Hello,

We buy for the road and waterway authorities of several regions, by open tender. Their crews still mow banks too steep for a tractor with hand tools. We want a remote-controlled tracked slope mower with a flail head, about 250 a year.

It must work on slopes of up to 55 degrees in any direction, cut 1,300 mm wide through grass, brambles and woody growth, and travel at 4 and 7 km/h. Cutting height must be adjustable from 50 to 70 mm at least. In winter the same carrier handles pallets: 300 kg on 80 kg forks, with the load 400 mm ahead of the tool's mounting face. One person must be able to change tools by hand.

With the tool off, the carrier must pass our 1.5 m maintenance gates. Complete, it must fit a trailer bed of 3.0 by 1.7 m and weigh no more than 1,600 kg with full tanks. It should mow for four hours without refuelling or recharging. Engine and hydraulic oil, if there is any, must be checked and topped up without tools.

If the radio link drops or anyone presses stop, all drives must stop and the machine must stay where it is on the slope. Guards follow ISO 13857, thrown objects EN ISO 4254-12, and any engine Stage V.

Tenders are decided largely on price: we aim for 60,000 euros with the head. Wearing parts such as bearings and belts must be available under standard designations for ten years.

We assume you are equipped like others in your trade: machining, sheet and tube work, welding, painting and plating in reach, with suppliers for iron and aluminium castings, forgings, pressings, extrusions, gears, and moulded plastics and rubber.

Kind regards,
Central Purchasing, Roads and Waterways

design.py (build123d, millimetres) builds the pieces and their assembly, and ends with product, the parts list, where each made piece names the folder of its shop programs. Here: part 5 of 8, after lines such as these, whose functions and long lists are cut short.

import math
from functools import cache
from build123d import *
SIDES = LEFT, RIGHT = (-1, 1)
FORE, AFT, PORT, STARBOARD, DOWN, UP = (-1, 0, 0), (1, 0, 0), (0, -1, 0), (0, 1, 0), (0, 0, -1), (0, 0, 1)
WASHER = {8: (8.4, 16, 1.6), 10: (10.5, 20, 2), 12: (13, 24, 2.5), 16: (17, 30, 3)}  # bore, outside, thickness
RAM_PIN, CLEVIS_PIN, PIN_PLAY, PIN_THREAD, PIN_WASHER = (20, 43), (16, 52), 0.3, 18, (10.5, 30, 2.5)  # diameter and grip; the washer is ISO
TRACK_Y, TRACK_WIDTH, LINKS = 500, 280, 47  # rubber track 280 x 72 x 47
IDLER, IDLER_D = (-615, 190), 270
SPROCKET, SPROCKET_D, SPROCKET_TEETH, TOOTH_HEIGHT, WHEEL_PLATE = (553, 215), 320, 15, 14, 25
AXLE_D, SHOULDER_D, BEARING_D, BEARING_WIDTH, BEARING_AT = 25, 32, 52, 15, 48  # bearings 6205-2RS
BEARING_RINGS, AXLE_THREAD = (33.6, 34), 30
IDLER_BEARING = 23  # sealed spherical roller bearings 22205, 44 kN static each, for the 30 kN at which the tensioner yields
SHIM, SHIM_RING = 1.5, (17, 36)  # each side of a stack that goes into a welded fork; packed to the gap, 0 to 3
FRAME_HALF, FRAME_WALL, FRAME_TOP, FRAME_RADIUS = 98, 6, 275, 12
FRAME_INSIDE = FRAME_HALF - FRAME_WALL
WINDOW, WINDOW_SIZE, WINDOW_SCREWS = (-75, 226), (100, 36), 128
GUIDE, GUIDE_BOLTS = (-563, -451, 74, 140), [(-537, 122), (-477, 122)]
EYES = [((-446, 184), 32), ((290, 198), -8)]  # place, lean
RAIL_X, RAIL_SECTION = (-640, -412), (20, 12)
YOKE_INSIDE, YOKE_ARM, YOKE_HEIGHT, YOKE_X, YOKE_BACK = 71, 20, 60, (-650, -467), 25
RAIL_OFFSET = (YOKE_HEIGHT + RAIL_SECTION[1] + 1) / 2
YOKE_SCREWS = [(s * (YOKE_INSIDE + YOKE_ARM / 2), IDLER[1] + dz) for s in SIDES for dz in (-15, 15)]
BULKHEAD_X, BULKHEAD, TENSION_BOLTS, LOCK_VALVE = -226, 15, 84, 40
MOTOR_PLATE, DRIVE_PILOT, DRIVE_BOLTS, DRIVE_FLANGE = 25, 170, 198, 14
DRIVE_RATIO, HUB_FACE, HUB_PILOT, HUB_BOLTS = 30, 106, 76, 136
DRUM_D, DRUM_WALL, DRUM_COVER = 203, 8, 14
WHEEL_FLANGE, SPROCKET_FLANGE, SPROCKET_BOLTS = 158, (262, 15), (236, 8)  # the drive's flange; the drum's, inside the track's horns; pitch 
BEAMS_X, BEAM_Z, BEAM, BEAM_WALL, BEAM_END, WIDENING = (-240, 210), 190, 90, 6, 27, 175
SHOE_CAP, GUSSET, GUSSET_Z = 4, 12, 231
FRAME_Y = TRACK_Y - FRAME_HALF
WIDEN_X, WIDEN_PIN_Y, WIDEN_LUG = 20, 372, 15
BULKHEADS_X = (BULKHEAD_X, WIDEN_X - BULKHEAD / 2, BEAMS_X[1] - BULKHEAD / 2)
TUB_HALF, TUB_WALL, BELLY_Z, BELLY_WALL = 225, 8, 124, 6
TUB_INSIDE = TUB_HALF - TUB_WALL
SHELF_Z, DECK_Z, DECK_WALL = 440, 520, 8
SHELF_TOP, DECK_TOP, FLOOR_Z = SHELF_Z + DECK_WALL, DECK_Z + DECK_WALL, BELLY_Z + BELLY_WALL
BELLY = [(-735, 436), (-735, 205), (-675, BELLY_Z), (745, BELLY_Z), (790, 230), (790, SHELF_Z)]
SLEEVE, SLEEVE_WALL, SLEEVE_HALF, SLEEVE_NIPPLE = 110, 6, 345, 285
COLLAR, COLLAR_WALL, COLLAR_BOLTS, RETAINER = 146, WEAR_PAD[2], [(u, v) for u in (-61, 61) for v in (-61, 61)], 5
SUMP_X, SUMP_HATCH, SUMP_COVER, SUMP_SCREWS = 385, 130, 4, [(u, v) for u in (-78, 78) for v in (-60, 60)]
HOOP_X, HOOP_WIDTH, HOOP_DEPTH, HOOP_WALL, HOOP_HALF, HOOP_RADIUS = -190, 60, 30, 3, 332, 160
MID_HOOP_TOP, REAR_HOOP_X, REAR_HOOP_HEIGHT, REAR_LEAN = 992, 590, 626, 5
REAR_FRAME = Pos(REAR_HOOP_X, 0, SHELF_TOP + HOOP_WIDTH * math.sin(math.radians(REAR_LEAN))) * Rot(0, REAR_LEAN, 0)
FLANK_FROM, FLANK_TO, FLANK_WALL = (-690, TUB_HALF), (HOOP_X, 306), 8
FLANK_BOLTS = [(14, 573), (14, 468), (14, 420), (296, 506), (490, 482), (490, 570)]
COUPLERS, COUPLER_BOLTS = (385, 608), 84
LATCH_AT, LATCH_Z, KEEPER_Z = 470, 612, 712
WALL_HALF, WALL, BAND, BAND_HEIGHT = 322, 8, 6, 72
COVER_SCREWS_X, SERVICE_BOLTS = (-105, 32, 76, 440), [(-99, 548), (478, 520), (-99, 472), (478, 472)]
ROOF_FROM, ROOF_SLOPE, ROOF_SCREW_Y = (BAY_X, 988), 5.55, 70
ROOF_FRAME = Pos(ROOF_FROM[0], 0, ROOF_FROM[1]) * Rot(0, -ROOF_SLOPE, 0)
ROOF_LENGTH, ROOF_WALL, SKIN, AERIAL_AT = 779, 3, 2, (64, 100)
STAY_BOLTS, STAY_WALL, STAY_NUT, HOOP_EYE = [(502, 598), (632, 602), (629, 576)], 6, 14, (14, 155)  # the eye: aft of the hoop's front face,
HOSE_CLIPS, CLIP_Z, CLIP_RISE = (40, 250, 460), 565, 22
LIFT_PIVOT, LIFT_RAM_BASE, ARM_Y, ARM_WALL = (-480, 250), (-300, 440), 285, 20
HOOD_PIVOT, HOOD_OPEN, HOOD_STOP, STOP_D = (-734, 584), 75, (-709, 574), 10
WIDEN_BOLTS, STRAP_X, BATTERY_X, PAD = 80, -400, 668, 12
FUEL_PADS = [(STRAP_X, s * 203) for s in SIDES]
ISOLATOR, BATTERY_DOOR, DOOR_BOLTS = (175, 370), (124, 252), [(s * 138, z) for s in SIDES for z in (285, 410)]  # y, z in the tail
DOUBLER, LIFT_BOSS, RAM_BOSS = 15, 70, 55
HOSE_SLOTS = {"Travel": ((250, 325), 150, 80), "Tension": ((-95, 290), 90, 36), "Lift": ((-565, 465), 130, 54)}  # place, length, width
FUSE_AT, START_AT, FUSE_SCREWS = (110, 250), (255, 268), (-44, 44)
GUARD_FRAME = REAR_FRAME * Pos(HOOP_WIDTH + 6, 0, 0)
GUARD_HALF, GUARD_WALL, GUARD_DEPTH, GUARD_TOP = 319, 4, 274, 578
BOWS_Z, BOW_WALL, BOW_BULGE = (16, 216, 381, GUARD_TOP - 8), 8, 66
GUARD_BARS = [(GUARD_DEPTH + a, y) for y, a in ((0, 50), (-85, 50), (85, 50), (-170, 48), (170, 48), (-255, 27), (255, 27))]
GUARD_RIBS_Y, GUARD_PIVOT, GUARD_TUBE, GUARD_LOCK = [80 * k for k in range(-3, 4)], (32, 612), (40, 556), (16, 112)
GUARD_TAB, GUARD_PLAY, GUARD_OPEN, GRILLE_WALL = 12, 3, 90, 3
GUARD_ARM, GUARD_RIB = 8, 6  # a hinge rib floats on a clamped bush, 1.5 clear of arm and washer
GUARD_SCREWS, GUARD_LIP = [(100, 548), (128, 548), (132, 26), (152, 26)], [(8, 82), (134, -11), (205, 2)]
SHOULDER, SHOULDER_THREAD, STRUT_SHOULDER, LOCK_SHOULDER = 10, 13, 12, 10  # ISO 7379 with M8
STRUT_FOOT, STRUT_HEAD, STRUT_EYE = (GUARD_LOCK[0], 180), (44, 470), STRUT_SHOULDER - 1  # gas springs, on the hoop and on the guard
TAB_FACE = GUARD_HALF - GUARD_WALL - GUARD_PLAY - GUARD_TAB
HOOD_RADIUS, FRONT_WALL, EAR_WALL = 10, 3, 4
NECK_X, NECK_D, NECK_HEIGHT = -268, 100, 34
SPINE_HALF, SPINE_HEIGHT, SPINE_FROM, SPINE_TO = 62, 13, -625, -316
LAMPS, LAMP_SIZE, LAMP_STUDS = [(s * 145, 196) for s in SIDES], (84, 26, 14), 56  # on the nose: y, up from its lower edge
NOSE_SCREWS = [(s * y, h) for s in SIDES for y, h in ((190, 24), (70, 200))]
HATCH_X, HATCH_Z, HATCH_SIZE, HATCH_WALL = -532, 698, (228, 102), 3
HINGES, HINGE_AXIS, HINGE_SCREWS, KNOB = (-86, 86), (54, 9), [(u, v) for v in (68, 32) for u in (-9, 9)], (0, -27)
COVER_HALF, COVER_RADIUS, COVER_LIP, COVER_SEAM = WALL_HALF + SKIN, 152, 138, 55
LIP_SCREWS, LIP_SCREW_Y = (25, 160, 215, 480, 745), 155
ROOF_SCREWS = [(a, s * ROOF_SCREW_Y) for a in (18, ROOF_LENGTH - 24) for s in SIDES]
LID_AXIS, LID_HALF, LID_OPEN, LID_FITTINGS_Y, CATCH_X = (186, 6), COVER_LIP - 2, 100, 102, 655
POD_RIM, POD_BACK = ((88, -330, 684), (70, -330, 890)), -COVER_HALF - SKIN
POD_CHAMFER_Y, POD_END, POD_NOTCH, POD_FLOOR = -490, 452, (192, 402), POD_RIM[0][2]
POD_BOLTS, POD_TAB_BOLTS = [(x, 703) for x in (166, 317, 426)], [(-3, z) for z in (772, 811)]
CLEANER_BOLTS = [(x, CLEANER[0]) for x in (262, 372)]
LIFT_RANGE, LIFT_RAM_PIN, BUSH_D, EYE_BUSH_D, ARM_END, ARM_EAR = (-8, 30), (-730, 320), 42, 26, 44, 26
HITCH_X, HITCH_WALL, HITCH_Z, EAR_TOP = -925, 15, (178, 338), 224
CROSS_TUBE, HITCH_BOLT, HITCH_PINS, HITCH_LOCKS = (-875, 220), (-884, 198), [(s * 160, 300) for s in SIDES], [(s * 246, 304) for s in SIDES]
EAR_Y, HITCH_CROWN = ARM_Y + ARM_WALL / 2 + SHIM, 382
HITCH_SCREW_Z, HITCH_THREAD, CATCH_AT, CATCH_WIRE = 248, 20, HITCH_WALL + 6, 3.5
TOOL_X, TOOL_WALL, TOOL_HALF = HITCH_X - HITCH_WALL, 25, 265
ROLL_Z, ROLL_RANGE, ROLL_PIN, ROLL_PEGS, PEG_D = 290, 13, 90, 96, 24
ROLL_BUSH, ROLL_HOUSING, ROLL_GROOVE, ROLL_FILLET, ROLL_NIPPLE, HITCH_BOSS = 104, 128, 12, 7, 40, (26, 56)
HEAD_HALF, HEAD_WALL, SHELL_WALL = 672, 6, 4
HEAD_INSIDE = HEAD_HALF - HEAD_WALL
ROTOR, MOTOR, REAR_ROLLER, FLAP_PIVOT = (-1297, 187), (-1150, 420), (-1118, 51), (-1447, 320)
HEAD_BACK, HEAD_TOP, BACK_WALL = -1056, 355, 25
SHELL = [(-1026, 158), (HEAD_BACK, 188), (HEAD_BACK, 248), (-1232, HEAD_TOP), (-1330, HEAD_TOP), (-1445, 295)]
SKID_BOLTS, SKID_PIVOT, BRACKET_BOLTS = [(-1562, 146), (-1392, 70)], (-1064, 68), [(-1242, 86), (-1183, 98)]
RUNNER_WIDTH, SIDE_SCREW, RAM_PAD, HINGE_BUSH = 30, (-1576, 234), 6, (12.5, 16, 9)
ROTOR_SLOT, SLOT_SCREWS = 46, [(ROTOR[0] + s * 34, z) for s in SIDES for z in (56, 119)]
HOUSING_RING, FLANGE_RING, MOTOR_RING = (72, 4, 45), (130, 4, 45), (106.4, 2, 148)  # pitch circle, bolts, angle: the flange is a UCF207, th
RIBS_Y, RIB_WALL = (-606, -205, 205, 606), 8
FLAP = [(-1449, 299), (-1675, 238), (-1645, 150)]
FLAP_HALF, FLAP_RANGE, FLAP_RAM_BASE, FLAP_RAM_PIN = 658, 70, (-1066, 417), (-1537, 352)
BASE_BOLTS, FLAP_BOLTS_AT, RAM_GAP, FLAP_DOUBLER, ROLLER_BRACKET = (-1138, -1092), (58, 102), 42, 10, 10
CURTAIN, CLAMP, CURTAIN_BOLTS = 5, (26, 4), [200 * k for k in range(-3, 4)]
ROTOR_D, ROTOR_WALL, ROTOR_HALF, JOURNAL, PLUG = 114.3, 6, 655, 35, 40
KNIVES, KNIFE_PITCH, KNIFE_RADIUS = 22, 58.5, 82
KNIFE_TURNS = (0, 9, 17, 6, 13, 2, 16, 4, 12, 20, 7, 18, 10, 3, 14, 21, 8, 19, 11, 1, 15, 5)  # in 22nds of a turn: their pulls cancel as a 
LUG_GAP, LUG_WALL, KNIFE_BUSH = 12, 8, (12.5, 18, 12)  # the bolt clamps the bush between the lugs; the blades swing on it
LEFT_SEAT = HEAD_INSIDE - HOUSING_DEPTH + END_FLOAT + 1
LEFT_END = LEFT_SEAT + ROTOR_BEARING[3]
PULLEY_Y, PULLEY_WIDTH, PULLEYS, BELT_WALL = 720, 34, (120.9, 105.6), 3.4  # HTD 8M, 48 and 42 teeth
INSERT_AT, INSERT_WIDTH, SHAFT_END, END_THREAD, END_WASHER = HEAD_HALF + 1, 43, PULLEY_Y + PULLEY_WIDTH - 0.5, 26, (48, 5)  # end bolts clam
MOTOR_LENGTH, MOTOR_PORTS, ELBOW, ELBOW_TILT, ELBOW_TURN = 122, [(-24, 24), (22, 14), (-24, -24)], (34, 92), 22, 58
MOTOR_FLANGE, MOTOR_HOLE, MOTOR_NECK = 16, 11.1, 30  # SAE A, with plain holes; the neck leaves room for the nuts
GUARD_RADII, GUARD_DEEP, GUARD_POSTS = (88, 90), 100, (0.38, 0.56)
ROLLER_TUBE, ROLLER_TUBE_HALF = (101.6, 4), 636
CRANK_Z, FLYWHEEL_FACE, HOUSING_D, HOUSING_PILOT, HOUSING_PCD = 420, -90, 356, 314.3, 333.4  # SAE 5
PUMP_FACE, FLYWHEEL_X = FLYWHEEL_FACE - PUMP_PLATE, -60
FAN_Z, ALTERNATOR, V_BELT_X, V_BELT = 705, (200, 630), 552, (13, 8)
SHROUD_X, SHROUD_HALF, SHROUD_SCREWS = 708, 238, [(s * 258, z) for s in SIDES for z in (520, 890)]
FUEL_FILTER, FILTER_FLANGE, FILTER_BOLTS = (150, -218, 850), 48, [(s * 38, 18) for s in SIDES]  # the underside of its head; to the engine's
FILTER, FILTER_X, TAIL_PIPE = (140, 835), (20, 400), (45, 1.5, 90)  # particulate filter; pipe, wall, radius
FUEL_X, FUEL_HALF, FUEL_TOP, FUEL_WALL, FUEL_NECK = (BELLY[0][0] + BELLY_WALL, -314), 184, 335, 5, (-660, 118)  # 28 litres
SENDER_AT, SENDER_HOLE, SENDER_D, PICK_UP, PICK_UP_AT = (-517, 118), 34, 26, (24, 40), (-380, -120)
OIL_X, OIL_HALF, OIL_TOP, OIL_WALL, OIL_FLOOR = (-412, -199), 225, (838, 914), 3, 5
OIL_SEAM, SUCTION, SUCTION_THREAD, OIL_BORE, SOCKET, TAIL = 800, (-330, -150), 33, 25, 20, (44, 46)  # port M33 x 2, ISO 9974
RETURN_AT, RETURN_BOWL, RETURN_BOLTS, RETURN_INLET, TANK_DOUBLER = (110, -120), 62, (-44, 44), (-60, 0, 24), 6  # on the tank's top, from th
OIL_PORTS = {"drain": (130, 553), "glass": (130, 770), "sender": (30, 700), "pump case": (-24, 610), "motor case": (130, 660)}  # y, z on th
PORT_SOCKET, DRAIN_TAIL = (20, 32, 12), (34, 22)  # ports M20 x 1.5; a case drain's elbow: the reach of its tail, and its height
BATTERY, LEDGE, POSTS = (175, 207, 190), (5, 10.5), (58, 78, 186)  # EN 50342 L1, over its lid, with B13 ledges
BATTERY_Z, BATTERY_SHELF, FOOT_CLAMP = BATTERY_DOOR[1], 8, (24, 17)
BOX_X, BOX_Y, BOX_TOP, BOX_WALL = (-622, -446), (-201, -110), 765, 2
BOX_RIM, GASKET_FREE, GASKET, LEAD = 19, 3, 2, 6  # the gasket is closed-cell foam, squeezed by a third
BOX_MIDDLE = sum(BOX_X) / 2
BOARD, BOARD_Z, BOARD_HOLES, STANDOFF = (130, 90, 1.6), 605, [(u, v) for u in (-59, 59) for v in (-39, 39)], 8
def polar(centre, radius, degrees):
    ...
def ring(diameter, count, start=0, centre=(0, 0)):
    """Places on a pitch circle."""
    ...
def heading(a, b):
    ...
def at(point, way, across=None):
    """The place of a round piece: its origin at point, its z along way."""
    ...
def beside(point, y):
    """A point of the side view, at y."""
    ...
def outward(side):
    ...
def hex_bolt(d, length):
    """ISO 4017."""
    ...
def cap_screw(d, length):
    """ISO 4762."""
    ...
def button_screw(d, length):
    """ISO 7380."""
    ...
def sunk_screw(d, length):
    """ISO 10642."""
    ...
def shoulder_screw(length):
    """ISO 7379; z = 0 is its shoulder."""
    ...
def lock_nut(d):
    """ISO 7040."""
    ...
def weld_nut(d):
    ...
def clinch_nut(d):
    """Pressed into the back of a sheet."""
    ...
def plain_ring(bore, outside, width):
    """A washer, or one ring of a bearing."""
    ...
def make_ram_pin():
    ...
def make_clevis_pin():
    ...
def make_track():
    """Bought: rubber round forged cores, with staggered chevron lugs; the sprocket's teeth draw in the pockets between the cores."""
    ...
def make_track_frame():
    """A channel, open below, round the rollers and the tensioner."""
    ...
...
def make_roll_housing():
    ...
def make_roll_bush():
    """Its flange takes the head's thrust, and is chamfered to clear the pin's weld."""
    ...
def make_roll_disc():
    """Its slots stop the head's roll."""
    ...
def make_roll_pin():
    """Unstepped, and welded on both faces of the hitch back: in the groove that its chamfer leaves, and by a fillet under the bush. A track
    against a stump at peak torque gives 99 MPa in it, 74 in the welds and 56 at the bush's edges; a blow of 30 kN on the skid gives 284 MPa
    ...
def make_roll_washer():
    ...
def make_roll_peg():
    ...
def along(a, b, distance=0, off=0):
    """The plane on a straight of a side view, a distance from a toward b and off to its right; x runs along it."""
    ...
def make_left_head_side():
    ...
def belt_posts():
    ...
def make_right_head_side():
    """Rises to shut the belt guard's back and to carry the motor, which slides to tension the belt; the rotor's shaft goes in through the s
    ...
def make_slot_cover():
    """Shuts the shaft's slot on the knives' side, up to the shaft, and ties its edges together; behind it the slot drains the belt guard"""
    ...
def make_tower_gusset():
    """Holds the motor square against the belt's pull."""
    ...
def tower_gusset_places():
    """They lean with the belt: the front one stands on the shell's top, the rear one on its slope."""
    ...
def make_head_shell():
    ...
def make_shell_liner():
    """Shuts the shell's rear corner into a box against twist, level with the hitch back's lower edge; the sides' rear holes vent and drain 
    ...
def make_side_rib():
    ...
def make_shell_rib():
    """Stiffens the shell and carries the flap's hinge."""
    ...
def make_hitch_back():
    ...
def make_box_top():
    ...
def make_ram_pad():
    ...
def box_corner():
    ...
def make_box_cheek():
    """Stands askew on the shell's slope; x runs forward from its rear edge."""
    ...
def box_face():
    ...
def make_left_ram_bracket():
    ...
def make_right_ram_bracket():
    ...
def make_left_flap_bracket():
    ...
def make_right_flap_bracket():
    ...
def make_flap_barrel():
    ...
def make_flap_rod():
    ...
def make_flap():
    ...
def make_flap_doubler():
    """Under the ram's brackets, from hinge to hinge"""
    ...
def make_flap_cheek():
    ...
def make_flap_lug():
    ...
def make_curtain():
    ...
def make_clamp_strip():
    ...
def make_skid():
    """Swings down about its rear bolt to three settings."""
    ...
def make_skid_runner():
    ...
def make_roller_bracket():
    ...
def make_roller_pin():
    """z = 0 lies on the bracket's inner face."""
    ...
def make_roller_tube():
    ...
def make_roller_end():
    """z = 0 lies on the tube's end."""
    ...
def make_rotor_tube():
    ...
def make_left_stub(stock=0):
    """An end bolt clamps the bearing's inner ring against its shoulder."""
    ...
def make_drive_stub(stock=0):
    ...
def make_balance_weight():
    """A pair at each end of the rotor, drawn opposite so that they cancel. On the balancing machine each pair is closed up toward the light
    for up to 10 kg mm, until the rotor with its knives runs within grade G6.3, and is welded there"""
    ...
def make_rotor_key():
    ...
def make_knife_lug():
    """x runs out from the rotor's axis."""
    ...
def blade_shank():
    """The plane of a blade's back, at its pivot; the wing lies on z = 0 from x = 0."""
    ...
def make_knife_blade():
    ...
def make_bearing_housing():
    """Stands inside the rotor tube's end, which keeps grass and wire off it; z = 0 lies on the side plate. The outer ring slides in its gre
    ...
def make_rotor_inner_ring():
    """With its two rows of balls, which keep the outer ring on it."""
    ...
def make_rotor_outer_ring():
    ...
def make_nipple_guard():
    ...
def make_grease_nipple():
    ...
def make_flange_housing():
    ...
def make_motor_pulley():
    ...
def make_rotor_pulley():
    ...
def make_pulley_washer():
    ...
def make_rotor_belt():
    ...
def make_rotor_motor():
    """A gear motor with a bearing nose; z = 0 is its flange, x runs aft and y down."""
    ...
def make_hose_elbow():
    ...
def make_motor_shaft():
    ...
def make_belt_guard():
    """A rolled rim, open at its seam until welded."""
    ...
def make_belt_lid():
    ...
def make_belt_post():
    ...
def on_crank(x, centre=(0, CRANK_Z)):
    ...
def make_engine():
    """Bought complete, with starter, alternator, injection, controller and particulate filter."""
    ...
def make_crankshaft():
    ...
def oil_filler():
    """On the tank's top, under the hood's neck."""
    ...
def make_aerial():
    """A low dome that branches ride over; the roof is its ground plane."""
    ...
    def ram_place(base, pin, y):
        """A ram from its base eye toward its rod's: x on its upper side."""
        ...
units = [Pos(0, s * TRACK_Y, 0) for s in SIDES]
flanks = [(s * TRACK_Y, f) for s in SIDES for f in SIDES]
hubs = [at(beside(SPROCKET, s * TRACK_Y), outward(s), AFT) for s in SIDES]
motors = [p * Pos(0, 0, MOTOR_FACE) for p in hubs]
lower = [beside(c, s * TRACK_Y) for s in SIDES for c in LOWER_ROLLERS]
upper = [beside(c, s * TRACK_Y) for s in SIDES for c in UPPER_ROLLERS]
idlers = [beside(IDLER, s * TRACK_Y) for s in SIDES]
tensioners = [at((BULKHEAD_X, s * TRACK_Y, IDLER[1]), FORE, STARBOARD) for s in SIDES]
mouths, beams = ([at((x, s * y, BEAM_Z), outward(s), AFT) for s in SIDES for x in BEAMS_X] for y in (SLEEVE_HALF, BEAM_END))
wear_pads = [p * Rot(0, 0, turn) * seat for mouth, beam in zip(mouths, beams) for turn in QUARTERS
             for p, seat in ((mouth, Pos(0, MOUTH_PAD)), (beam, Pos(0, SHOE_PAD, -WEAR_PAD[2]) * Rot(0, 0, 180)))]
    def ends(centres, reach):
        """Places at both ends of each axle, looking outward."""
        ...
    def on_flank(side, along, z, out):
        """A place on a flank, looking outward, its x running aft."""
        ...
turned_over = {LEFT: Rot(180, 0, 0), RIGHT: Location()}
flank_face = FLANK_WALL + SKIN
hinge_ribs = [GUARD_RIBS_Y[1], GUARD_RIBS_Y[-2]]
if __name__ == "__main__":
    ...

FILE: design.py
    guard_hinges = [GUARD_FRAME * at(beside(GUARD_PIVOT, y + s * HINGE_BUSH[2] / 2), outward(-s)) for s, y in zip(SIDES, hinge_ribs)]
    strut_head, strut_foot = (in_side_view(GUARD_FRAME, *p) for p in (STRUT_HEAD, STRUT_FOOT))
    struts = [ram_place(strut_head, strut_foot, s * (TAB_FACE - 0.5 - STRUT_EYE / 2)) for s in SIDES]
    guard_locks = [GUARD_FRAME * at(beside(GUARD_LOCK, s * (TAB_FACE + GUARD_TAB)), outward(s)) for s in SIDES]
    edged = lambda name: [at(beside(HOSE_SLOTS[name][0], s * TUB_INSIDE), outward(s), AFT) for s in SIDES]
    clips = [at((x, WALL_HALF - WALL, CLIP_Z), PORT, AFT) for x in HOSE_CLIPS]

    # Hood and covers
    nose, hatch = Location(hood_nose()), Location(hood_side(LEFT, HATCH_X, HATCH_Z))
    nose_face = FRONT_WALL + SKIN
    keepers = [Location(hood_side(s, *keeper_place())) for s in SIDES]
    latches = [flank_place(s, flank_face) * at((LATCH_AT, 0, LATCH_Z), outward(s), (-s, 0, 0)) for s in SIDES]
    lid_hinges, catches = ([ROOF_FRAME * Pos(a, s * LID_FITTINGS_Y) for s in SIDES] for a in (LID_AXIS[0], CATCH_X))

    # Lift and head
    lift_rams = [ram_place(LIFT_RAM_BASE, LIFT_RAM_PIN, s * ARM_Y) for s in SIDES]
    flap_ram = ram_place(FLAP_RAM_BASE, FLAP_RAM_PIN, 0)
    roll_axis = at((HEAD_BACK + BACK_WALL, 0, ROLL_Z), AFT, STARBOARD)
    rotor_ends = {s: at(beside(ROTOR, 0), outward(s), AFT) for s in SIDES}
    shaft_ends = [*(at(beside(p, PULLEY_Y + PULLEY_WIDTH), STARBOARD) for p in (ROTOR, MOTOR)), rotor_ends[LEFT] * Pos(0, 0, LEFT_END)]
    roller_ends = [at(beside(REAR_ROLLER, 0), outward(s)) for s in SIDES]
    knives = [rotor_ends[RIGHT] * Pos(0, 0, (k - (KNIVES - 1) / 2) * KNIFE_PITCH) * Rot(0, 0, 360 * turn / KNIVES) for k, turn in enumerate(KNIFE_TURNS)]
    knife_pivots = [p * Pos(KNIFE_RADIUS, 0) for p in knives]
    knife_bolts = [p * Rot(180 * (k >= KNIVES / 2), 0, 0) for k, p in enumerate(knife_pivots)]  # heads toward the middle, so that each draws out in the assembled head
    weights = [rotor_ends[RIGHT] * Pos(0, 0, s * (KNIVES / 2 - 1) * KNIFE_PITCH) * Rot(0, 0, turn + 45 * s) for s in SIDES for turn in (120, 300)]
    motor_face = at(beside(MOTOR, HEAD_INSIDE), STARBOARD, AFT)
    elbows = [motor_face * at((*p, -MOTOR_LENGTH), DOWN, (*polar((0, 0), 1, -ELBOW_TURN), 0)) for p in MOTOR_PORTS]
    flap_top = Location(along(*FLAP[:2]))
    curtains = [Location(along(FLAP[1], FLAP[2], 74)), Location(along(SHELL[0], SHELL[1], 15)) * Rot(0, 0, 180)]
    hitch_pins = [at((TOOL_X, *p), AFT, UP) for p in HITCH_PINS]
    skid_bolts = [(s, p) for s in SIDES for p in [*SKID_BOLTS, SKID_PIVOT]]
    hinge_sides = [(y, math.copysign(1, y)) for y in RIBS_Y]
    flap_hinges = [at(beside(FLAP_PIVOT, y + s * RIB_WALL / 2), outward(s)) for y, s in hinge_sides]
    roll_seat = roll_axis * Pos(0, 0, 4) * Rot(0, 0, 90)
    ram_pins = [at(beside(LIFT_RAM_PIN, s * (ARM_Y + RAM_PIN[1] / 2)), outward(s)) for s in SIDES]
    clevis_pins = [*(at((WIDEN_X, s * WIDEN_PIN_Y, BEAM_Z + CLEVIS_PIN[1] / 2), UP) for s in SIDES), *(at(beside(p, -CLEVIS_PIN[1] / 2), PORT) for p in (FLAP_RAM_BASE, FLAP_RAM_PIN))]
    pin_ends = [p * at((0, 0, -grip - PIN_PLAY), DOWN) for places, (_, grip) in ((ram_pins, RAM_PIN), (clevis_pins, CLEVIS_PIN)) for p in places]
    nipples = [rotor_ends[LEFT] * Pos(0, 0, HEAD_INSIDE), *(Pos(x, s * SLEEVE_NIPPLE, BEAM_Z + SLEEVE / 2) for s in SIDES for x in BEAMS_X),
               *(Pos(0, s * ARM_Y) * at(place, -Vector(way)) for s in SIDES for place, way, _ in arm_nipples()), roll_seat * at((ROLL_HOUSING / 2, 0, ROLL_NIPPLE), AFT)]
    cheek_rear, cheek_front = box_corner()

    # Power train and electrics
    crank, fan_axis = at(on_crank(0), AFT, STARBOARD), at(on_crank(0, (0, FAN_Z)), AFT, STARBOARD)
    flywheel, bell, pump_face = (at(on_crank(x), FORE, STARBOARD) for x in (FLYWHEEL_X, FLYWHEEL_FACE, PUMP_FACE))
    exhaust = at(on_crank(FILTER_X[1], FILTER), AFT, STARBOARD)
    wideners = [at((WIDEN_X, s * TUB_HALF, BEAM_Z), outward(s), (-s, 0, 0)) for s in SIDES]
    coupler_blocks = [on_flank(s, *COUPLERS, flank_face) for s in SIDES]
    tank_top, shroud_face, fuse = Location(oil_filler()), fan_axis * Pos(0, 0, SHROUD_X), Pos(*FUSE_AT, SHELF_TOP)
    return_filter, suction = tank_top * Pos(*RETURN_AT), at((*SUCTION, DECK_TOP - SOCKET), UP, FORE)
    start_box, sender = Pos(*START_AT, SHELF_TOP), Pos(*SENDER_AT, FUEL_TOP + 3)
    oil_ports = {name: at((OIL_X[0] - PORT_SOCKET[2], *p), FORE, DOWN if name == "pump case" else STARBOARD) for name, p in OIL_PORTS.items()}
    feed_pump, fuel_filter = Pos(FUSE_AT[0], -FUSE_AT[1], SHELF_TOP), Pos(*FUEL_FILTER)
    lid_inside = BOX_Y[0] - BOX_WALL - GASKET
    lid_y = lid_inside - BOX_WALL
    board = at((BOX_MIDDLE, BOX_Y[1] - STANDOFF, BOARD_Z), PORT, AFT)
    box_ends = (BOX_X[0] - BOX_WALL, BOX_X[1])

    assembly = Compound(children=[
        *[u * make_track() for u in units],  # Track
        *[u * make_track_frame() for u in units],  # Track frame
        *[Pos(0, y + f * (FRAME_HALF + FRAME_WALL / 2)) * make_front_peak() for y, f in flanks],  # Front peak
        *[Pos(0, y + f * (FRAME_HALF + FRAME_WALL / 2)) * make_rear_peak() for y, f in flanks],  # Rear peak
        *[u * make_peak_stay() for u in units],  # Peak stay
        *[at(beside(c, s * (TRACK_Y + FRAME_HALF)), outward(s), (-s, 0, 0)) * Rot(0, 0, s * lean) * make_tie_eye() for s in SIDES for c, lean in EYES],  # Tie eye
        *[Pos(0, y + f * (FRAME_INSIDE - RAIL_SECTION[0] / 2), IDLER[1] + h * RAIL_OFFSET) * make_yoke_rail() for y, f in flanks for h in SIDES],  # Yoke rail
        *[u * Pos(x, 0) * make_bulkhead() for u in units for x in BULKHEADS_X],  # Bulkhead
        *[Pos(0, s * (FRAME_Y - MOTOR_PLATE / 2)) * make_motor_plate() for s in SIDES],  # Motor plate
        *[p * make_slide_beam() for p in beams],  # Slide beam
        *[p * make_beam_shoe() for p in beams],  # Beam shoe
        *[p * make_shoe_cap() for p in beams],  # Shoe cap
        *[u * Pos(0, 0, GUSSET_Z) * turned_over[s] * make_drive_gusset() for s, u in zip(SIDES, units)],  # Drive gusset
        *[at(beside(WINDOW, s * FRAME_Y), outward(s), AFT) * slot_grommet(*WINDOW_SIZE, FRAME_WALL) for s in SIDES],  # Window grommet
        *[Pos(WIDEN_X, s * WIDEN_PIN_Y, BEAM_Z) * Rot(0, 0, 90 - 90 * s) * make_widening_lug() for s in SIDES],  # Widening lug
        *[at(beside(WINDOW, s * (TRACK_Y + FRAME_HALF)), outward(s), AFT) * make_frame_cover() for s in SIDES],  # Frame cover
        *[at((WINDOW[0] + f * WINDOW_SCREWS / 2, s * (TRACK_Y + FRAME_HALF + 3), WINDOW[1]), outward(s)) * hex_bolt(6, 10) for s in SIDES for f in SIDES],  # Frame cover bolt
        *[Pos(0, y + f * (FRAME_INSIDE - 5)) * make_track_guide() for y, f in flanks],  # Track guide
        *[at(beside(c, y + f * FRAME_HALF), outward(f)) * hex_bolt(10, 16) for y, f in flanks for c in GUIDE_BOLTS],  # Guide bolt
        *[at(c, PORT) * make_lower_roller() for c in lower],  # Lower roller
        *[at(c, PORT) * make_upper_roller() for c in upper],  # Upper roller
        *[at(c, PORT) * make_idler_hub() for c in idlers],  # Idler hub
        *[at(c, PORT) * make_idler_wheel() for c in idlers],  # Idler wheel
        *[at(c, PORT) * make_lower_axle() for c in lower],  # Lower axle
        *[at(c, PORT) * make_upper_axle() for c in upper],  # Upper axle
        *[at(c, PORT) * make_idler_axle() for c in idlers],  # Idler axle
        *[p * plain_ring(AXLE_D, BEARING_RINGS[0], BEARING_WIDTH) for p in ends(lower + upper, BEARING_AT)],  # Roller inner ring
        *[p * plain_ring(BEARING_RINGS[1], BEARING_D, BEARING_WIDTH) for p in ends(lower + upper, BEARING_AT)],  # Roller outer ring
        *[p * plain_ring(AXLE_D, BEARING_RINGS[0], IDLER_BEARING) for p in ends(idlers, bearing_shoulder(IDLER_BEARING))],  # Idler inner ring
        *[p * plain_ring(BEARING_RINGS[1], BEARING_D, IDLER_BEARING) for p in ends(idlers, bearing_shoulder(IDLER_BEARING))],  # Idler outer ring
        *[p * plain_ring(*SHIM_RING, SHIM) for p in ends(lower, FRAME_INSIDE - SHIM) + ends(upper, FRAME_HALF - SHIM)],  # Shim
        *[p * make_lower_collar() for p in ends(lower, BEARING_AT + BEARING_WIDTH)],  # Lower collar
        *[p * make_upper_collar() for p in ends(upper, BEARING_AT + BEARING_WIDTH)],  # Upper collar
        *[p * make_idler_collar() for p in ends(idlers, BEARING_AT + BEARING_WIDTH)],  # Idler collar
        *[p * plain_ring(*WASHER[16]) for p in ends(lower, FRAME_HALF) + ends(upper, FRAME_HALF + FRAME_WALL)],  # Axle washer
        *[p * hex_bolt(16, 35) for p in ends(lower, FRAME_HALF + WASHER[16][2]) + ends(upper, FRAME_HALF + FRAME_WALL + WASHER[16][2])],  # Axle bolt
        *[Pos(0, y + f * (YOKE_INSIDE + YOKE_ARM / 2)) * make_yoke_arm() for y, f in flanks],  # Yoke arm
        *[u * make_yoke_back() for u in units],  # Yoke back
        *[u * at((YOKE_X[1] + YOKE_BACK, *p), AFT) * cap_screw(10, 40) for u in units for p in YOKE_SCREWS],  # Yoke screw
        *[p * make_tension_barrel() for p in tensioners],  # Tension barrel
        *[p * make_tension_rod() for p in tensioners],  # Tension rod
        *[u * at((YOKE_X[1], 0, IDLER[1]), FORE) * hex_bolt(12, 45) for u in units],  # Tension rod bolt
        *[p * at((f * TENSION_BOLTS / 2, 0, -BULKHEAD), DOWN) * cap_screw(10, 30) for p in tensioners for f in SIDES],  # Tension ram screw
        *[p * make_drive_housing() for p in hubs],  # Drive housing
        *[p * make_travel_motor() for p in motors],  # Travel motor
        *[p * make_motor_barrel() for p in motors],  # Motor barrel
        *[p * make_brake_pack() for p in motors],  # Brake pack
        *[p * make_drive_output() for p in hubs],  # Drive output
        *[p * Pos(0, 0, z) * plain_ring(60.1, 110, 22) for p in hubs for z in (12.1, 54)],  # Main bearing
        *[p * Pos(0, 0, 78) * plain_ring(84, 110, 11.9) for p in hubs],  # Face seal
        *[p * at((*c, 0), DOWN) * cap_screw(12, 35) for p in motors for c in ring(DRIVE_BOLTS, 6)],  # Drive screw
        *[at(c, PORT, AFT) * make_sprocket() for c in (beside(SPROCKET, s * TRACK_Y) for s in SIDES)],  # Sprocket
        *[p * make_sprocket_drum() for p in hubs],  # Sprocket drum
        *[p * make_drum_cover() for p in hubs],  # Drum cover
        *[p * make_sprocket_flange() for p in hubs],  # Sprocket flange
        *[p * at((*c, -WHEEL_PLATE / 2), DOWN) * hex_bolt(10, 40) for p in hubs for c in ring(*SPROCKET_BOLTS)],  # Sprocket bolt
        *[p * Pos(*c, HUB_FACE + DRUM_COVER) * hex_bolt(14, 30) for p in hubs for c in ring(HUB_BOLTS, 5, 180)],  # Drum bolt
        Location() * make_belly(),  # Belly-1
        *[Pos(0, s * (TUB_HALF - TUB_WALL / 2)) * make_tub_side() for s in SIDES],  # Tub side
        *[Pos(0, s * (TUB_HALF + DOUBLER / 2)) * make_tub_doubler() for s in SIDES],  # Tub doubler
        *[at((WIDEN_X + f * WIDEN_BOLTS / 2, s * TUB_INSIDE, BEAM_Z), outward(-s)) * weld_nut(10) for s in SIDES for f in SIDES],  # Tub nut
        *[p * slot_grommet(*HOSE_SLOTS["Travel"][1:], TUB_WALL) for p in edged("Travel")],  # Travel grommet
        *[p * slot_grommet(*HOSE_SLOTS["Tension"][1:], TUB_WALL) for p in edged("Tension")],  # Tension grommet
        *[p * slot_grommet(*HOSE_SLOTS["Lift"][1:], TUB_WALL) for p in edged("Lift")],  # Lift grommet
        Location() * make_battery_door(),  # Battery door-1
        *[at((BELLY[-1][0] + 3, *p), AFT) * hex_bolt(6, 10) for p in DOOR_BOLTS],  # Door bolt
        Location() * make_battery_shelf(),  # Battery shelf-1
        Pos(SUMP_X, 0, BELLY_Z - SUMP_COVER) * make_sump_cover(),  # Sump cover-1
        *[at((SUMP_X + u, v, BELLY_Z - SUMP_COVER), DOWN) * button_screw(8, 10) for u, v in SUMP_SCREWS],  # Sump screw
        Location() * make_nose_plate(),  # Nose plate-1
        *[at((x, 0, BEAM_Z), PORT, AFT) * make_sleeve() for x in BEAMS_X],  # Sleeve
        *[p * make_sleeve_collar() for p in mouths],  # Sleeve collar
        *[p * make_wear_pad() for p in wear_pads],  # Wear pad
        *[p * make_pad_shim() for p in wear_pads],  # Pad shim
        *[p * Pos(0, 0, COLLAR_WALL) * make_bush_retainer() for p in mouths],  # Bush retainer
        *[p * at((*c, 0), DOWN) * hex_bolt(6, 25) for p in mouths for c in COLLAR_BOLTS],  # Collar bolt
        *[Pos(0, 0, SHELF_Z + DECK_WALL / 2) * turned_over[s] * make_shelf() for s in SIDES],  # Shelf
        *[Pos(0, 0, DECK_Z + DECK_WALL / 2) * turned_over[s] * make_deck() for s in SIDES],  # Deck
        Pos(HOOP_X, 0, SHELF_TOP) * make_mid_hoop(),  # Mid hoop-1
        REAR_FRAME * make_rear_hoop(),  # Rear hoop-1
        REAR_FRAME * Pos(*HOOP_EYE, REAR_HOOP_HEIGHT) * make_hoop_eye(),  # Hoop eye-1
        *[Pos(0, s * (HOOP_HALF + STAY_WALL / 2)) * make_hoop_stay() for s in SIDES],  # Hoop stay
        *[at(beside(STAY_BOLTS[0], s * (WALL_HALF + BAND)), outward(s)) * plain_ring(8.4, 16, HOOP_HALF - WALL_HALF - BAND) for s in SIDES],  # Stay spacer
        *[at(beside(STAY_BOLTS[0], s * (HOOP_HALF + STAY_WALL)), outward(s)) * hex_bolt(8, 16) for s in SIDES],  # Stay screw
        *[at(beside(p, s * (HOOP_HALF + STAY_WALL)), outward(s)) * hex_bolt(8, 25) for s in SIDES for p in STAY_BOLTS[1:]],  # Stay bolt
        *[at(beside(p, s * HOOP_HALF), outward(-s)) * plain_ring(8, STAY_NUT - 0.1, HOOP_DEPTH) for s in SIDES for p in STAY_BOLTS[1:]],  # Stay nut
        *[flank_place(s, FLANK_WALL / 2) * make_flank() for s in SIDES],  # Flank
        *[flank_place(s, FLANK_WALL + SKIN / 2) * make_flank_cover() for s in SIDES],  # Flank cover
        *[on_flank(s, *p, flank_face) * hex_bolt(8, 10) for s in SIDES for p in FLANK_BOLTS],  # Flank bolt
        *[Pos(0, s * (WALL_HALF - WALL / 2)) * make_bay_wall() for s in SIDES],  # Bay wall
        *[Pos(0, s * (WALL_HALF + BAND / 2)) * make_sill_band() for s in SIDES],  # Sill band
        *[Pos(0, s * (WALL_HALF + BAND)) * make_wall_post() for s in SIDES],  # Wall post
        *[Pos(0, s * (WALL_HALF + SKIN / 2)) * make_service_cover() for s in SIDES],  # Service cover
        *[at(beside(p, s * (WALL_HALF + SKIN)), outward(s)) * hex_bolt(8, 10) for s in SIDES for p in SERVICE_BOLTS],  # Service bolt
        *[p * make_hose_clip() for p in clips],  # Hose clip
        *[p * Pos(0, CLIP_RISE, 2) * button_screw(6, 8) for p in clips],  # Clip screw
        *[ROOF_FRAME * Pos(0, s * ROOF_SCREW_Y) * make_front_roof_tab() for s in SIDES],  # Front roof tab
        *[ROOF_FRAME * Pos(0, s * ROOF_SCREW_Y) * make_rear_roof_tab() for s in SIDES],  # Rear roof tab
        *[GUARD_FRAME * Pos(0, y + s * (HINGE_BUSH[2] + GUARD_ARM) / 2) * make_guard_arm() for s, y in zip(SIDES, hinge_ribs)],  # Guard arm
        *[GUARD_FRAME * Pos(0, s * (TAB_FACE + GUARD_TAB / 2), h - GUARD_LOCK[1]) * make_guard_tab() for _, h in (GUARD_LOCK, STRUT_FOOT) for s in SIDES],  # Guard tab
        *[at(beside(HOOD_STOP, s * TUB_HALF), outward(s)) * make_stop_pin() for s in SIDES],  # Stop pin
        *[Pos(*p, FLOOR_Z) * make_strap_pad() for p in FUEL_PADS],  # Strap pad
        *[p * make_floor_stop() for p in (Pos(FUEL_X[1] + 2.2, 0, FLOOR_Z), *(Pos(BATTERY_X, s * (BATTERY[1] / 2 + 2.3), BATTERY_Z) * Rot(0, 0, 90) for s in SIDES))],  # Floor stop
        *[at(beside(LIFT_PIVOT, s * TUB_HALF), outward(s)) * make_lift_boss() for s in SIDES],  # Lift boss
        *[at(beside(LIFT_RAM_BASE, s * TUB_HALF), outward(s)) * make_ram_boss() for s in SIDES],  # Ram boss
        *[GUARD_FRAME * Pos(0, s * (GUARD_HALF - GUARD_WALL / 2)) * make_guard_side() for s in SIDES],  # Guard side
        *[GUARD_FRAME * Pos(0, s * (GUARD_HALF + 7)) * make_guard_lip() for s in SIDES],  # Guard lip
        *[GUARD_FRAME * at(beside(p, s * GUARD_HALF), outward(s)) * button_screw(5, 8) for s in SIDES for p in GUARD_SCREWS],  # Guard screw
        *[GUARD_FRAME * Pos(0, 0, z) * make_guard_bow() for z in BOWS_Z],  # Guard bow
        *[GUARD_FRAME * Pos(*p) * make_guard_bar() for p in GUARD_BARS],  # Guard bar
        GUARD_FRAME * at(beside(GUARD_TUBE, 0), PORT) * make_guard_tube(),  # Guard tube-1
        *[GUARD_FRAME * at(beside(GUARD_TUBE, s * (GUARD_HALF + 6)), outward(s)) * make_tube_plug() for s in SIDES],  # Tube plug
        *[GUARD_FRAME * Pos(0, y) * make_guard_rib() for y in GUARD_RIBS_Y],  # Guard rib
        GUARD_FRAME * make_guard_grille(),  # Guard grille-1
        *[at(beside(strut_head, s * TAB_FACE), outward(s)) * make_strut_lug() for s in SIDES],  # Strut lug
        *[p * make_strut_barrel() for p in struts],  # Strut barrel
        *[p * make_strut_rod() for p in struts],  # Strut rod
        *[at(beside(p, s * TAB_FACE), outward(-s)) * shoulder_screw(STRUT_SHOULDER) for p in (strut_head, strut_foot) for s in SIDES],  # Strut screw
        *[p * plain_ring(*HINGE_BUSH) for p in guard_hinges],  # Guard hinge bush
        *[p * Pos(0, 0, HINGE_BUSH[2]) * plain_ring(*WASHER[12]) for p in guard_hinges],  # Guard hinge washer
        *[p * at((0, 0, -GUARD_ARM), DOWN) * hex_bolt(12, 40) for p in guard_hinges],  # Guard hinge bolt
        *[p * Pos(0, 0, HINGE_BUSH[2] + WASHER[12][2]) * lock_nut(12) for p in guard_hinges],  # Guard hinge nut
        *[p * shoulder_screw(LOCK_SHOULDER) for p in guard_locks],  # Guard lock bolt
        Location() * make_hood(),  # Hood-1
        nose * make_hood_front(),  # Hood front-1
        nose * Pos(0, 0, FRONT_WALL) * make_nose_panel(),  # Nose panel-1
        *[nose * Pos(*p, nose_face) * button_screw(5, 8) for p in NOSE_SCREWS],  # Nose screw
        *[nose * at((*p, 0), DOWN) * clinch_nut(5) for p in NOSE_SCREWS],  # Nose nut
        *[nose * Pos(*p, nose_face) * make_lamp() for p in LAMPS],  # Lamp
        *[nose * at((y + s * LAMP_STUDS / 2, h, 0), DOWN) * button_screw(5, 12) for y, h in LAMPS for s in SIDES],  # Lamp screw
        Location(hood_top(SPINE_FROM)) * make_hood_spine(),  # Hood spine-1
        Location(hood_top(NECK_X)) * make_hood_neck(),  # Hood neck-1
        *[Pos(0, s * (TUB_HALF + (EAR_WALL + 1) / 2)) * make_hood_ear() for s in SIDES],  # Hood ear
        *[at(beside(HOOD_PIVOT, s * TUB_HALF), outward(s)) * make_hood_pivot() for s in SIDES],  # Hood pivot
        *[at(beside(HOOD_PIVOT, s * (TUB_HALF + EAR_WALL + 4)), outward(s)) * hex_bolt(8, 16) for s in SIDES],  # Hood bolt
        hatch * make_hatch(),  # Hatch-1
        *[hatch * Pos(h, 0) * make_hinge_leaf() for h in HINGES],  # Hinge leaf
        *[hatch * Pos(h, 0) * make_hinge_wing() for h in HINGES],  # Hinge wing
        hatch * Pos(*KNOB, HATCH_WALL) * make_hatch_knob(),  # Hatch knob-1
        *[hatch * at((h + u, v, -SKIN), DOWN) * button_screw(4, 8) for h in HINGES for u, v in HINGE_SCREWS[:2]],  # Hood screw
        *[p * at((u, 0, -SKIN), DOWN) * button_screw(4, 8) for p in keepers for u in (-10, 10)],  # Hood screw
        *[hatch * at((*p, 0), DOWN) * button_screw(4, 8) for p in [(h + u, v) for h in HINGES for u, v in HINGE_SCREWS[2:]] + [KNOB]],  # Hatch screw
        *[p * make_latch_keeper() for p in keepers],  # Latch keeper
        *[p * make_latch_base() for p in latches],  # Latch base
        *[p * make_latch_strap() for p in latches],  # Latch strap
        *[p * Pos(u, 0, 3) * button_screw(5, 10) for p in latches for u in (-14, 14)],  # Latch screw
        ROOF_FRAME * make_roof(),  # Roof-1
        *[ROOF_FRAME * Pos(*p, -SKIN) * button_screw(6, 12) for p in ROOF_SCREWS],  # Roof screw
        ROOF_FRAME * Pos(6, 0, -SKIN) * make_roof_spine(),  # Roof spine-1
        ROOF_FRAME * make_roof_lid(),  # Roof lid-1
        ROOF_FRAME * Pos(LID_AXIS[0] + 12, 0) * make_lid_spine(),  # Lid spine-1
        *[p * make_roof_leaf() for p in lid_hinges],  # Roof leaf
        *[p * make_lid_wing() for p in lid_hinges],  # Lid wing
        *[ROOF_FRAME * at((*p, z), DOWN) * button_screw(5, 8) for way, z in ((-1, -SKIN - ROOF_WALL), (1, -SKIN)) for p in lid_hinge_screws(way)],  # Lid hinge screw
        *[p * make_lid_catch() for p in catches],  # Lid catch
        *[p * make_catch_knob() for p in catches],  # Catch knob
        *[ROOF_FRAME * at((*p, -SKIN), DOWN) * button_screw(4, 6) for p in catch_screws()],  # Catch screw
        ROOF_FRAME * Pos(*AERIAL_AT, -SKIN) * make_aerial(),  # Aerial-1
        ROOF_FRAME * at((*AERIAL_AT, -SKIN - ROOF_WALL), DOWN) * lock_nut(12),  # Aerial nut-1

        Location() * make_left_front_cover(),  # Left front cover-1
        Location() * make_right_front_cover(),  # Right front cover-1
        Location() * make_left_engine_cover(),  # Left engine cover-1
        Location() * make_right_engine_cover(),  # Right engine cover-1
        *[ROOF_FRAME * Pos(a, s * LIP_SCREW_Y) * button_screw(6, 10) for s in SIDES for a in LIP_SCREWS],  # Lip screw
        *[ROOF_FRAME * at((a, s * LIP_SCREW_Y, -SKIN - ROOF_WALL), DOWN) * clinch_nut(6) for s in SIDES for a in LIP_SCREWS],  # Lip nut
        *[at(beside(sill(x, 22), s * COVER_HALF), outward(s)) * button_screw(6, 8) for s in SIDES for x in COVER_SCREWS_X],  # Sill screw
        Location() * make_pod(),  # Pod-1
        Location() * make_pod_cheek(),  # Pod cheek-1
        Location() * make_pod_nose(),  # Pod nose-1
        *[at(beside(p, POD_BACK), PORT) * hex_bolt(6, 12) for p in POD_BOLTS + POD_TAB_BOLTS],  # Pod bolt
        *[at(beside(p, -WALL_HALF), STARBOARD) * lock_nut(6) for p in POD_BOLTS + POD_TAB_BOLTS],  # Pod nut
        Location() * make_air_cleaner(),  # Air cleaner-1
        *[at((*p, POD_FLOOR - SKIN), DOWN) * hex_bolt(8, 16) for p in CLEANER_BOLTS],  # Cleaner bolt
        *[Pos(0, s * ARM_Y) * make_lift_arm() for s in SIDES],  # Lift arm
        at(beside(CROSS_TUBE, 0), PORT, AFT) * make_lift_tube(),  # Lift tube-1
        *[Pos(CROSS_TUBE[0] + 30, s * (ARM_Y - ARM_WALL / 2), CROSS_TUBE[1] + 26) * turned_over[s] * make_lift_gusset() for s in SIDES],  # Lift gusset
        *[at(beside(LIFT_PIVOT, s * (ARM_Y - ARM_WALL / 2)), outward(s), AFT) * make_lift_bush() for s in SIDES],  # Lift bush
        *[at(beside(LIFT_RAM_PIN, s * (ARM_Y - ARM_WALL / 2)), outward(s), UP) * make_eye_bush() for s in SIDES],  # Eye bush
        *[at(beside(LIFT_PIVOT, s * (ARM_Y + ARM_WALL / 2 + 0.5)), outward(s)) * make_lift_pivot() for s in SIDES],  # Lift pivot
        *[at(beside(LIFT_PIVOT, s * (ARM_Y + ARM_WALL / 2 + 6.5)), outward(s)) * hex_bolt(20, 70) for s in SIDES],  # Lift bolt
        *[at(beside(LIFT_RAM_BASE, s * (ARM_Y + 15)), outward(s)) * make_ram_pivot() for s in SIDES],  # Ram pivot
        *[at(beside(LIFT_RAM_BASE, s * (ARM_Y + 21)), outward(s)) * hex_bolt(16, 75) for s in SIDES],  # Ram pivot bolt
        *[p * make_lift_barrel() for p in lift_rams],  # Lift barrel
        *[p * make_lift_rod() for p in lift_rams],  # Lift rod
        *[p * make_ram_pin() for p in ram_pins],  # Ram pin
        *[p * make_clevis_pin() for p in clevis_pins],  # Clevis pin
        *[p * plain_ring(*PIN_WASHER) for p in pin_ends],  # Pin washer
        *[p * Pos(0, 0, PIN_WASHER[2]) * hex_bolt(10, 16) for p in pin_ends],  # Pin bolt
        *[p * make_grease_nipple() for p in nipples],  # Grease nipple
        Location() * make_hitch_plate(),  # Hitch plate-1
        *[Pos(0, s * (EAR_Y + HITCH_WALL / 2)) * make_hitch_ear() for s in SIDES],  # Hitch ear
        *[at(beside(HITCH_BOLT, s * EAR_Y), outward(-s)) * plain_ring(*SHIM_RING, SHIM) for s in SIDES],  # Shim
        *[at((HITCH_X, s * (EAR_Y + (HITCH_BOSS[0] + 1) / 2), EAR_TOP + HITCH_BOSS[0] / 2), AFT) * make_hitch_boss() for s in SIDES],  # Hitch boss
        *[at(beside(HITCH_BOLT, s * (EAR_Y + HITCH_WALL)), outward(s)) * hex_bolt(16, 35) for s in SIDES],  # Hitch bolt
        *[at((TOOL_X, s * ARM_Y, HITCH_SCREW_Z), FORE) * cap_screw(10, 30) for s in SIDES],  # Hitch screw
        *[at((HITCH_X, *p), AFT, STARBOARD) * Rot(0, 0, 75 * s) * make_locking_lever() for s, p in zip(SIDES, HITCH_LOCKS)],  # Locking lever
        Location() * make_tool_plate(),  # Tool plate-1
        *[p * make_hitch_pin() for p in hitch_pins],  # Hitch pin
        *[p * Pos(0, 0, CATCH_AT) * make_safety_catch() for p in hitch_pins],  # Safety catch
        roll_seat * make_roll_housing(),  # Roll housing-1
        roll_seat * make_roll_bush(),  # Roll bush-1
        roll_axis * Pos(0, 0, 4) * make_roll_disc(),  # Roll disc-1
        roll_axis * make_roll_pin(),  # Roll pin-1
        roll_axis * Pos(0, 0, roll_length() + 4.3) * make_roll_washer(),  # Roll washer-1
        roll_axis * Pos(0, 0, roll_length() + 12.3) * hex_bolt(20, 40),  # Roll bolt-1
        *[roll_axis * Pos(s * ROLL_PEGS, 0) * make_roll_peg() for s in SIDES],  # Roll peg
        *[roll_axis * Pos(s * ROLL_PEGS, 0, 21) * hex_bolt(14, 35) for s in SIDES],  # Peg bolt
        Location() * make_head_shell(),  # Head shell-1
        Location() * make_shell_liner(),  # Shell liner-1
        Pos(0, HEAD_WALL / 2 - HEAD_HALF) * make_left_head_side(),  # Left head side-1
        Pos(0, HEAD_HALF - HEAD_WALL / 2) * make_right_head_side(),  # Right head side-1
        *[p * make_tower_gusset() for p in tower_gusset_places()],  # Tower gusset
        Pos(0, HEAD_INSIDE - HEAD_WALL / 2) * make_slot_cover(),  # Slot cover-1
        *[at(beside(p, HEAD_HALF), STARBOARD) * sunk_screw(6, 12) for p in SLOT_SCREWS],  # Slot screw
        at(beside(SIDE_SCREW, -HEAD_HALF), PORT) * button_screw(8, 8),  # Side screw-1
        Pos(0, -HEAD_HALF) * make_side_rib(),  # Side rib-1
        rotor_ends[LEFT] * Pos(0, 0, HEAD_HALF) * make_nipple_guard(),  # Nipple guard-1
        *[Pos(0, y) * make_shell_rib() for y in RIBS_Y],  # Shell rib
        Location() * make_hitch_back(),  # Hitch back-1
        Location() * make_box_top(),  # Box top-1
        Location() * make_ram_pad(),  # Ram pad-1
        *[Pos(cheek_rear[0], s * cheek_rear[1]) * Rot(0, 0, s * heading(cheek_rear, cheek_front)) * make_box_cheek() for s in SIDES],  # Box cheek
        Pos(0, 0, box_face()) * make_left_ram_bracket(),  # Left ram bracket-1
        Pos(0, 0, box_face()) * make_right_ram_bracket(),  # Right ram bracket-1
        flap_top * make_left_flap_bracket(),  # Left flap bracket-1
        flap_top * make_right_flap_bracket(),  # Right flap bracket-1
        *[Pos(x, s * 44, box_face() + 5) * hex_bolt(10, 25) for x in BASE_BOLTS for s in SIDES],  # Base bolt
        *[flap_top * Pos(u, s * 44, 5) * hex_bolt(10, 20) for u in FLAP_BOLTS_AT for s in SIDES],  # Bracket bolt
        *[at((x, s * 44, box_face() - RAM_PAD - HEAD_WALL), DOWN) * weld_nut(10) for x in BASE_BOLTS for s in SIDES],  # Box nut
        flap_top * make_flap_doubler(),  # Flap doubler-1
        flap_ram * make_flap_barrel(),  # Flap barrel-1
        flap_ram * make_flap_rod(),  # Flap rod-1
        Location() * make_flap(),  # Flap-1
        *[Pos(0, s * (FLAP_HALF + SHELL_WALL / 2)) * make_flap_cheek() for s in SIDES],  # Flap cheek
        *[Pos(0, y + s * (RIB_WALL + HINGE_BUSH[2]) / 2) * make_flap_lug() for y, s in hinge_sides],  # Flap lug
        *[p * plain_ring(*HINGE_BUSH) for p in flap_hinges],  # Hinge bush
        *[p * Pos(0, 0, HINGE_BUSH[2]) * plain_ring(*WASHER[12]) for p in flap_hinges],  # Hinge washer
        *[p * Pos(0, 0, HINGE_BUSH[2] + WASHER[12][2]) * hex_bolt(12, 35) for p in flap_hinges],  # Flap bolt
        *[at(beside(FLAP_PIVOT, y - s * RIB_WALL / 2), outward(-s)) * lock_nut(12) for y, s in hinge_sides],  # Flap nut
        *[p * make_curtain() for p in curtains],  # Curtain
        *[p * Pos(0, 0, CURTAIN) * make_clamp_strip() for p in curtains],  # Clamp strip
        *[p * Pos(0, y, CURTAIN + CLAMP[1]) * hex_bolt(8, 25) for p in curtains for y in CURTAIN_BOLTS],  # Curtain bolt
        *[p * at((0, y, -SHELL_WALL), DOWN) * lock_nut(8) for p in curtains for y in CURTAIN_BOLTS],  # Curtain nut
        *[Pos(0, s * (HEAD_HALF + HEAD_WALL / 2)) * make_skid() for s in SIDES],  # Skid
        *[Pos(0, s * (HEAD_HALF - 8 + RUNNER_WIDTH / 2)) * make_skid_runner() for s in SIDES],  # Skid runner
        *[at(beside(p, s * (HEAD_HALF + HEAD_WALL)), outward(s)) * hex_bolt(10, 20) for s, p in skid_bolts],  # Skid bolt
        *[at(beside(p, s * HEAD_INSIDE), outward(-s)) * weld_nut(10) for s, p in skid_bolts],  # Skid nut
        *[Pos(0, s * (HEAD_INSIDE - ROLLER_BRACKET / 2)) * make_roller_bracket() for s in SIDES],  # Roller bracket
        *[at(beside(REAR_ROLLER, s * (HEAD_INSIDE - ROLLER_BRACKET)), outward(-s)) * make_roller_pin() for s in SIDES],  # Roller pin
        *[at(beside(p, s * HEAD_HALF), outward(s)) * hex_bolt(10, 16) for s in SIDES for p in BRACKET_BOLTS],  # Roller bolt
        roller_ends[0] * make_roller_tube(),  # Roller tube-1
        *[p * Pos(0, 0, ROLLER_TUBE_HALF) * make_roller_end() for p in roller_ends],  # Roller end
        *[p * Pos(0, 0, ROLLER_TUBE_HALF - 6) * plain_ring(AXLE_D, BEARING_RINGS[0], BEARING_WIDTH) for p in roller_ends],  # Roller inner ring
        *[p * Pos(0, 0, ROLLER_TUBE_HALF - 6) * plain_ring(BEARING_RINGS[1], BEARING_D, BEARING_WIDTH) for p in roller_ends],  # Roller outer ring
        rotor_ends[RIGHT] * make_rotor_tube(),  # Rotor tube-1
        rotor_ends[LEFT] * make_left_stub(),  # Left stub-1
        rotor_ends[RIGHT] * make_drive_stub(),  # Drive stub-1
        *[p * Pos(0, 0, s * (LUG_GAP + LUG_WALL) / 2) * make_knife_lug() for p in knives for s in SIDES],  # Knife lug
        *[p * make_balance_weight() for p in weights],  # Balance weight
        *[p * Rot(turn, 0, 0) * Pos(0, 0, 0.3) * Location(blade_shank()).inverse() * make_knife_blade() for p in knife_pivots for turn in (180, 0)],  # Knife blade
        *[p * Pos(0, 0, -KNIFE_BUSH[2] / 2) * plain_ring(*KNIFE_BUSH) for p in knife_pivots],  # Knife bush
        *[p * Pos(0, 0, LUG_GAP / 2 + LUG_WALL) * hex_bolt(12, 45) for p in knife_bolts],  # Knife bolt
        *[p * at((0, 0, -LUG_GAP / 2 - LUG_WALL), DOWN) * lock_nut(12) for p in knife_bolts],  # Knife nut
        at(beside(ROTOR, -HEAD_INSIDE), STARBOARD, AFT) * make_bearing_housing(),  # Bearing housing-1
        rotor_ends[LEFT] * Pos(0, 0, LEFT_SEAT) * make_rotor_inner_ring(),  # Rotor inner ring-1
        rotor_ends[LEFT] * Pos(0, 0, LEFT_SEAT) * make_rotor_outer_ring(),  # Rotor outer ring-1
        *[at(beside(p, -HEAD_HALF), PORT) * hex_bolt(12, 20) for p in ring(*HOUSING_RING, ROTOR)],  # Housing bolt
        rotor_ends[RIGHT] * Pos(0, 0, HEAD_HALF) * make_flange_housing(),  # Flange housing-1
        rotor_ends[RIGHT] * Pos(0, 0, INSERT_AT) * plain_ring(JOURNAL, 53.6, INSERT_WIDTH),  # Flange insert-1
        *[at(beside(p, HEAD_INSIDE), PORT) * hex_bolt(12, 40) for p in ring(*FLANGE_RING, ROTOR)],  # Flange bolt
        *[at(beside(p, HEAD_HALF + 15), STARBOARD) * lock_nut(12) for p in ring(*FLANGE_RING, ROTOR)],  # Flange nut
        rotor_ends[RIGHT] * Pos(0, 0, PULLEY_Y + PULLEY_WIDTH / 2) * make_rotor_key(),  # Rotor key-1
        rotor_ends[RIGHT] * Pos(0, 0, PULLEY_Y) * make_rotor_pulley(),  # Rotor pulley-1
        motor_face * make_rotor_motor(),  # Rotor motor-1
        *[p * make_hose_elbow() for p in elbows],  # Hose elbow
        motor_face * make_motor_shaft(),  # Motor shaft-1
        motor_face * Pos(0, 0, PULLEY_Y - HEAD_INSIDE) * make_motor_pulley(),  # Motor pulley-1
        *[p * make_pulley_washer() for p in shaft_ends],  # Pulley washer
        *[p * Pos(0, 0, END_WASHER[1]) * hex_bolt(10, 25) for p in shaft_ends],  # Pulley bolt
        *[at(beside(p, HEAD_HALF), STARBOARD) * plain_ring(*WASHER[10]) for p in ring(*MOTOR_RING, MOTOR)],  # Motor washer
        *[at(beside(p, HEAD_HALF + WASHER[10][2]), STARBOARD) * hex_bolt(10, 40) for p in ring(*MOTOR_RING, MOTOR)],  # Motor bolt
        *[at(beside(p, HEAD_INSIDE - MOTOR_FLANGE), PORT) * lock_nut(10) for p in ring(*MOTOR_RING, MOTOR)],  # Motor nut
        Location() * make_rotor_belt(),  # Rotor belt-1
        Location() * make_belt_guard(),  # Belt guard-1
        Location() * make_belt_lid(),  # Belt lid-1
        *[at(beside(p, HEAD_HALF), STARBOARD) * make_belt_post() for p in belt_posts()],  # Belt post
        *[at(beside(p, HEAD_HALF + GUARD_DEEP + SKIN), STARBOARD) * hex_bolt(6, 110) for p in belt_posts()],  # Belt guard bolt
        Location() * make_engine(),  # Engine-1
        crank * make_crankshaft(),  # Crankshaft-1
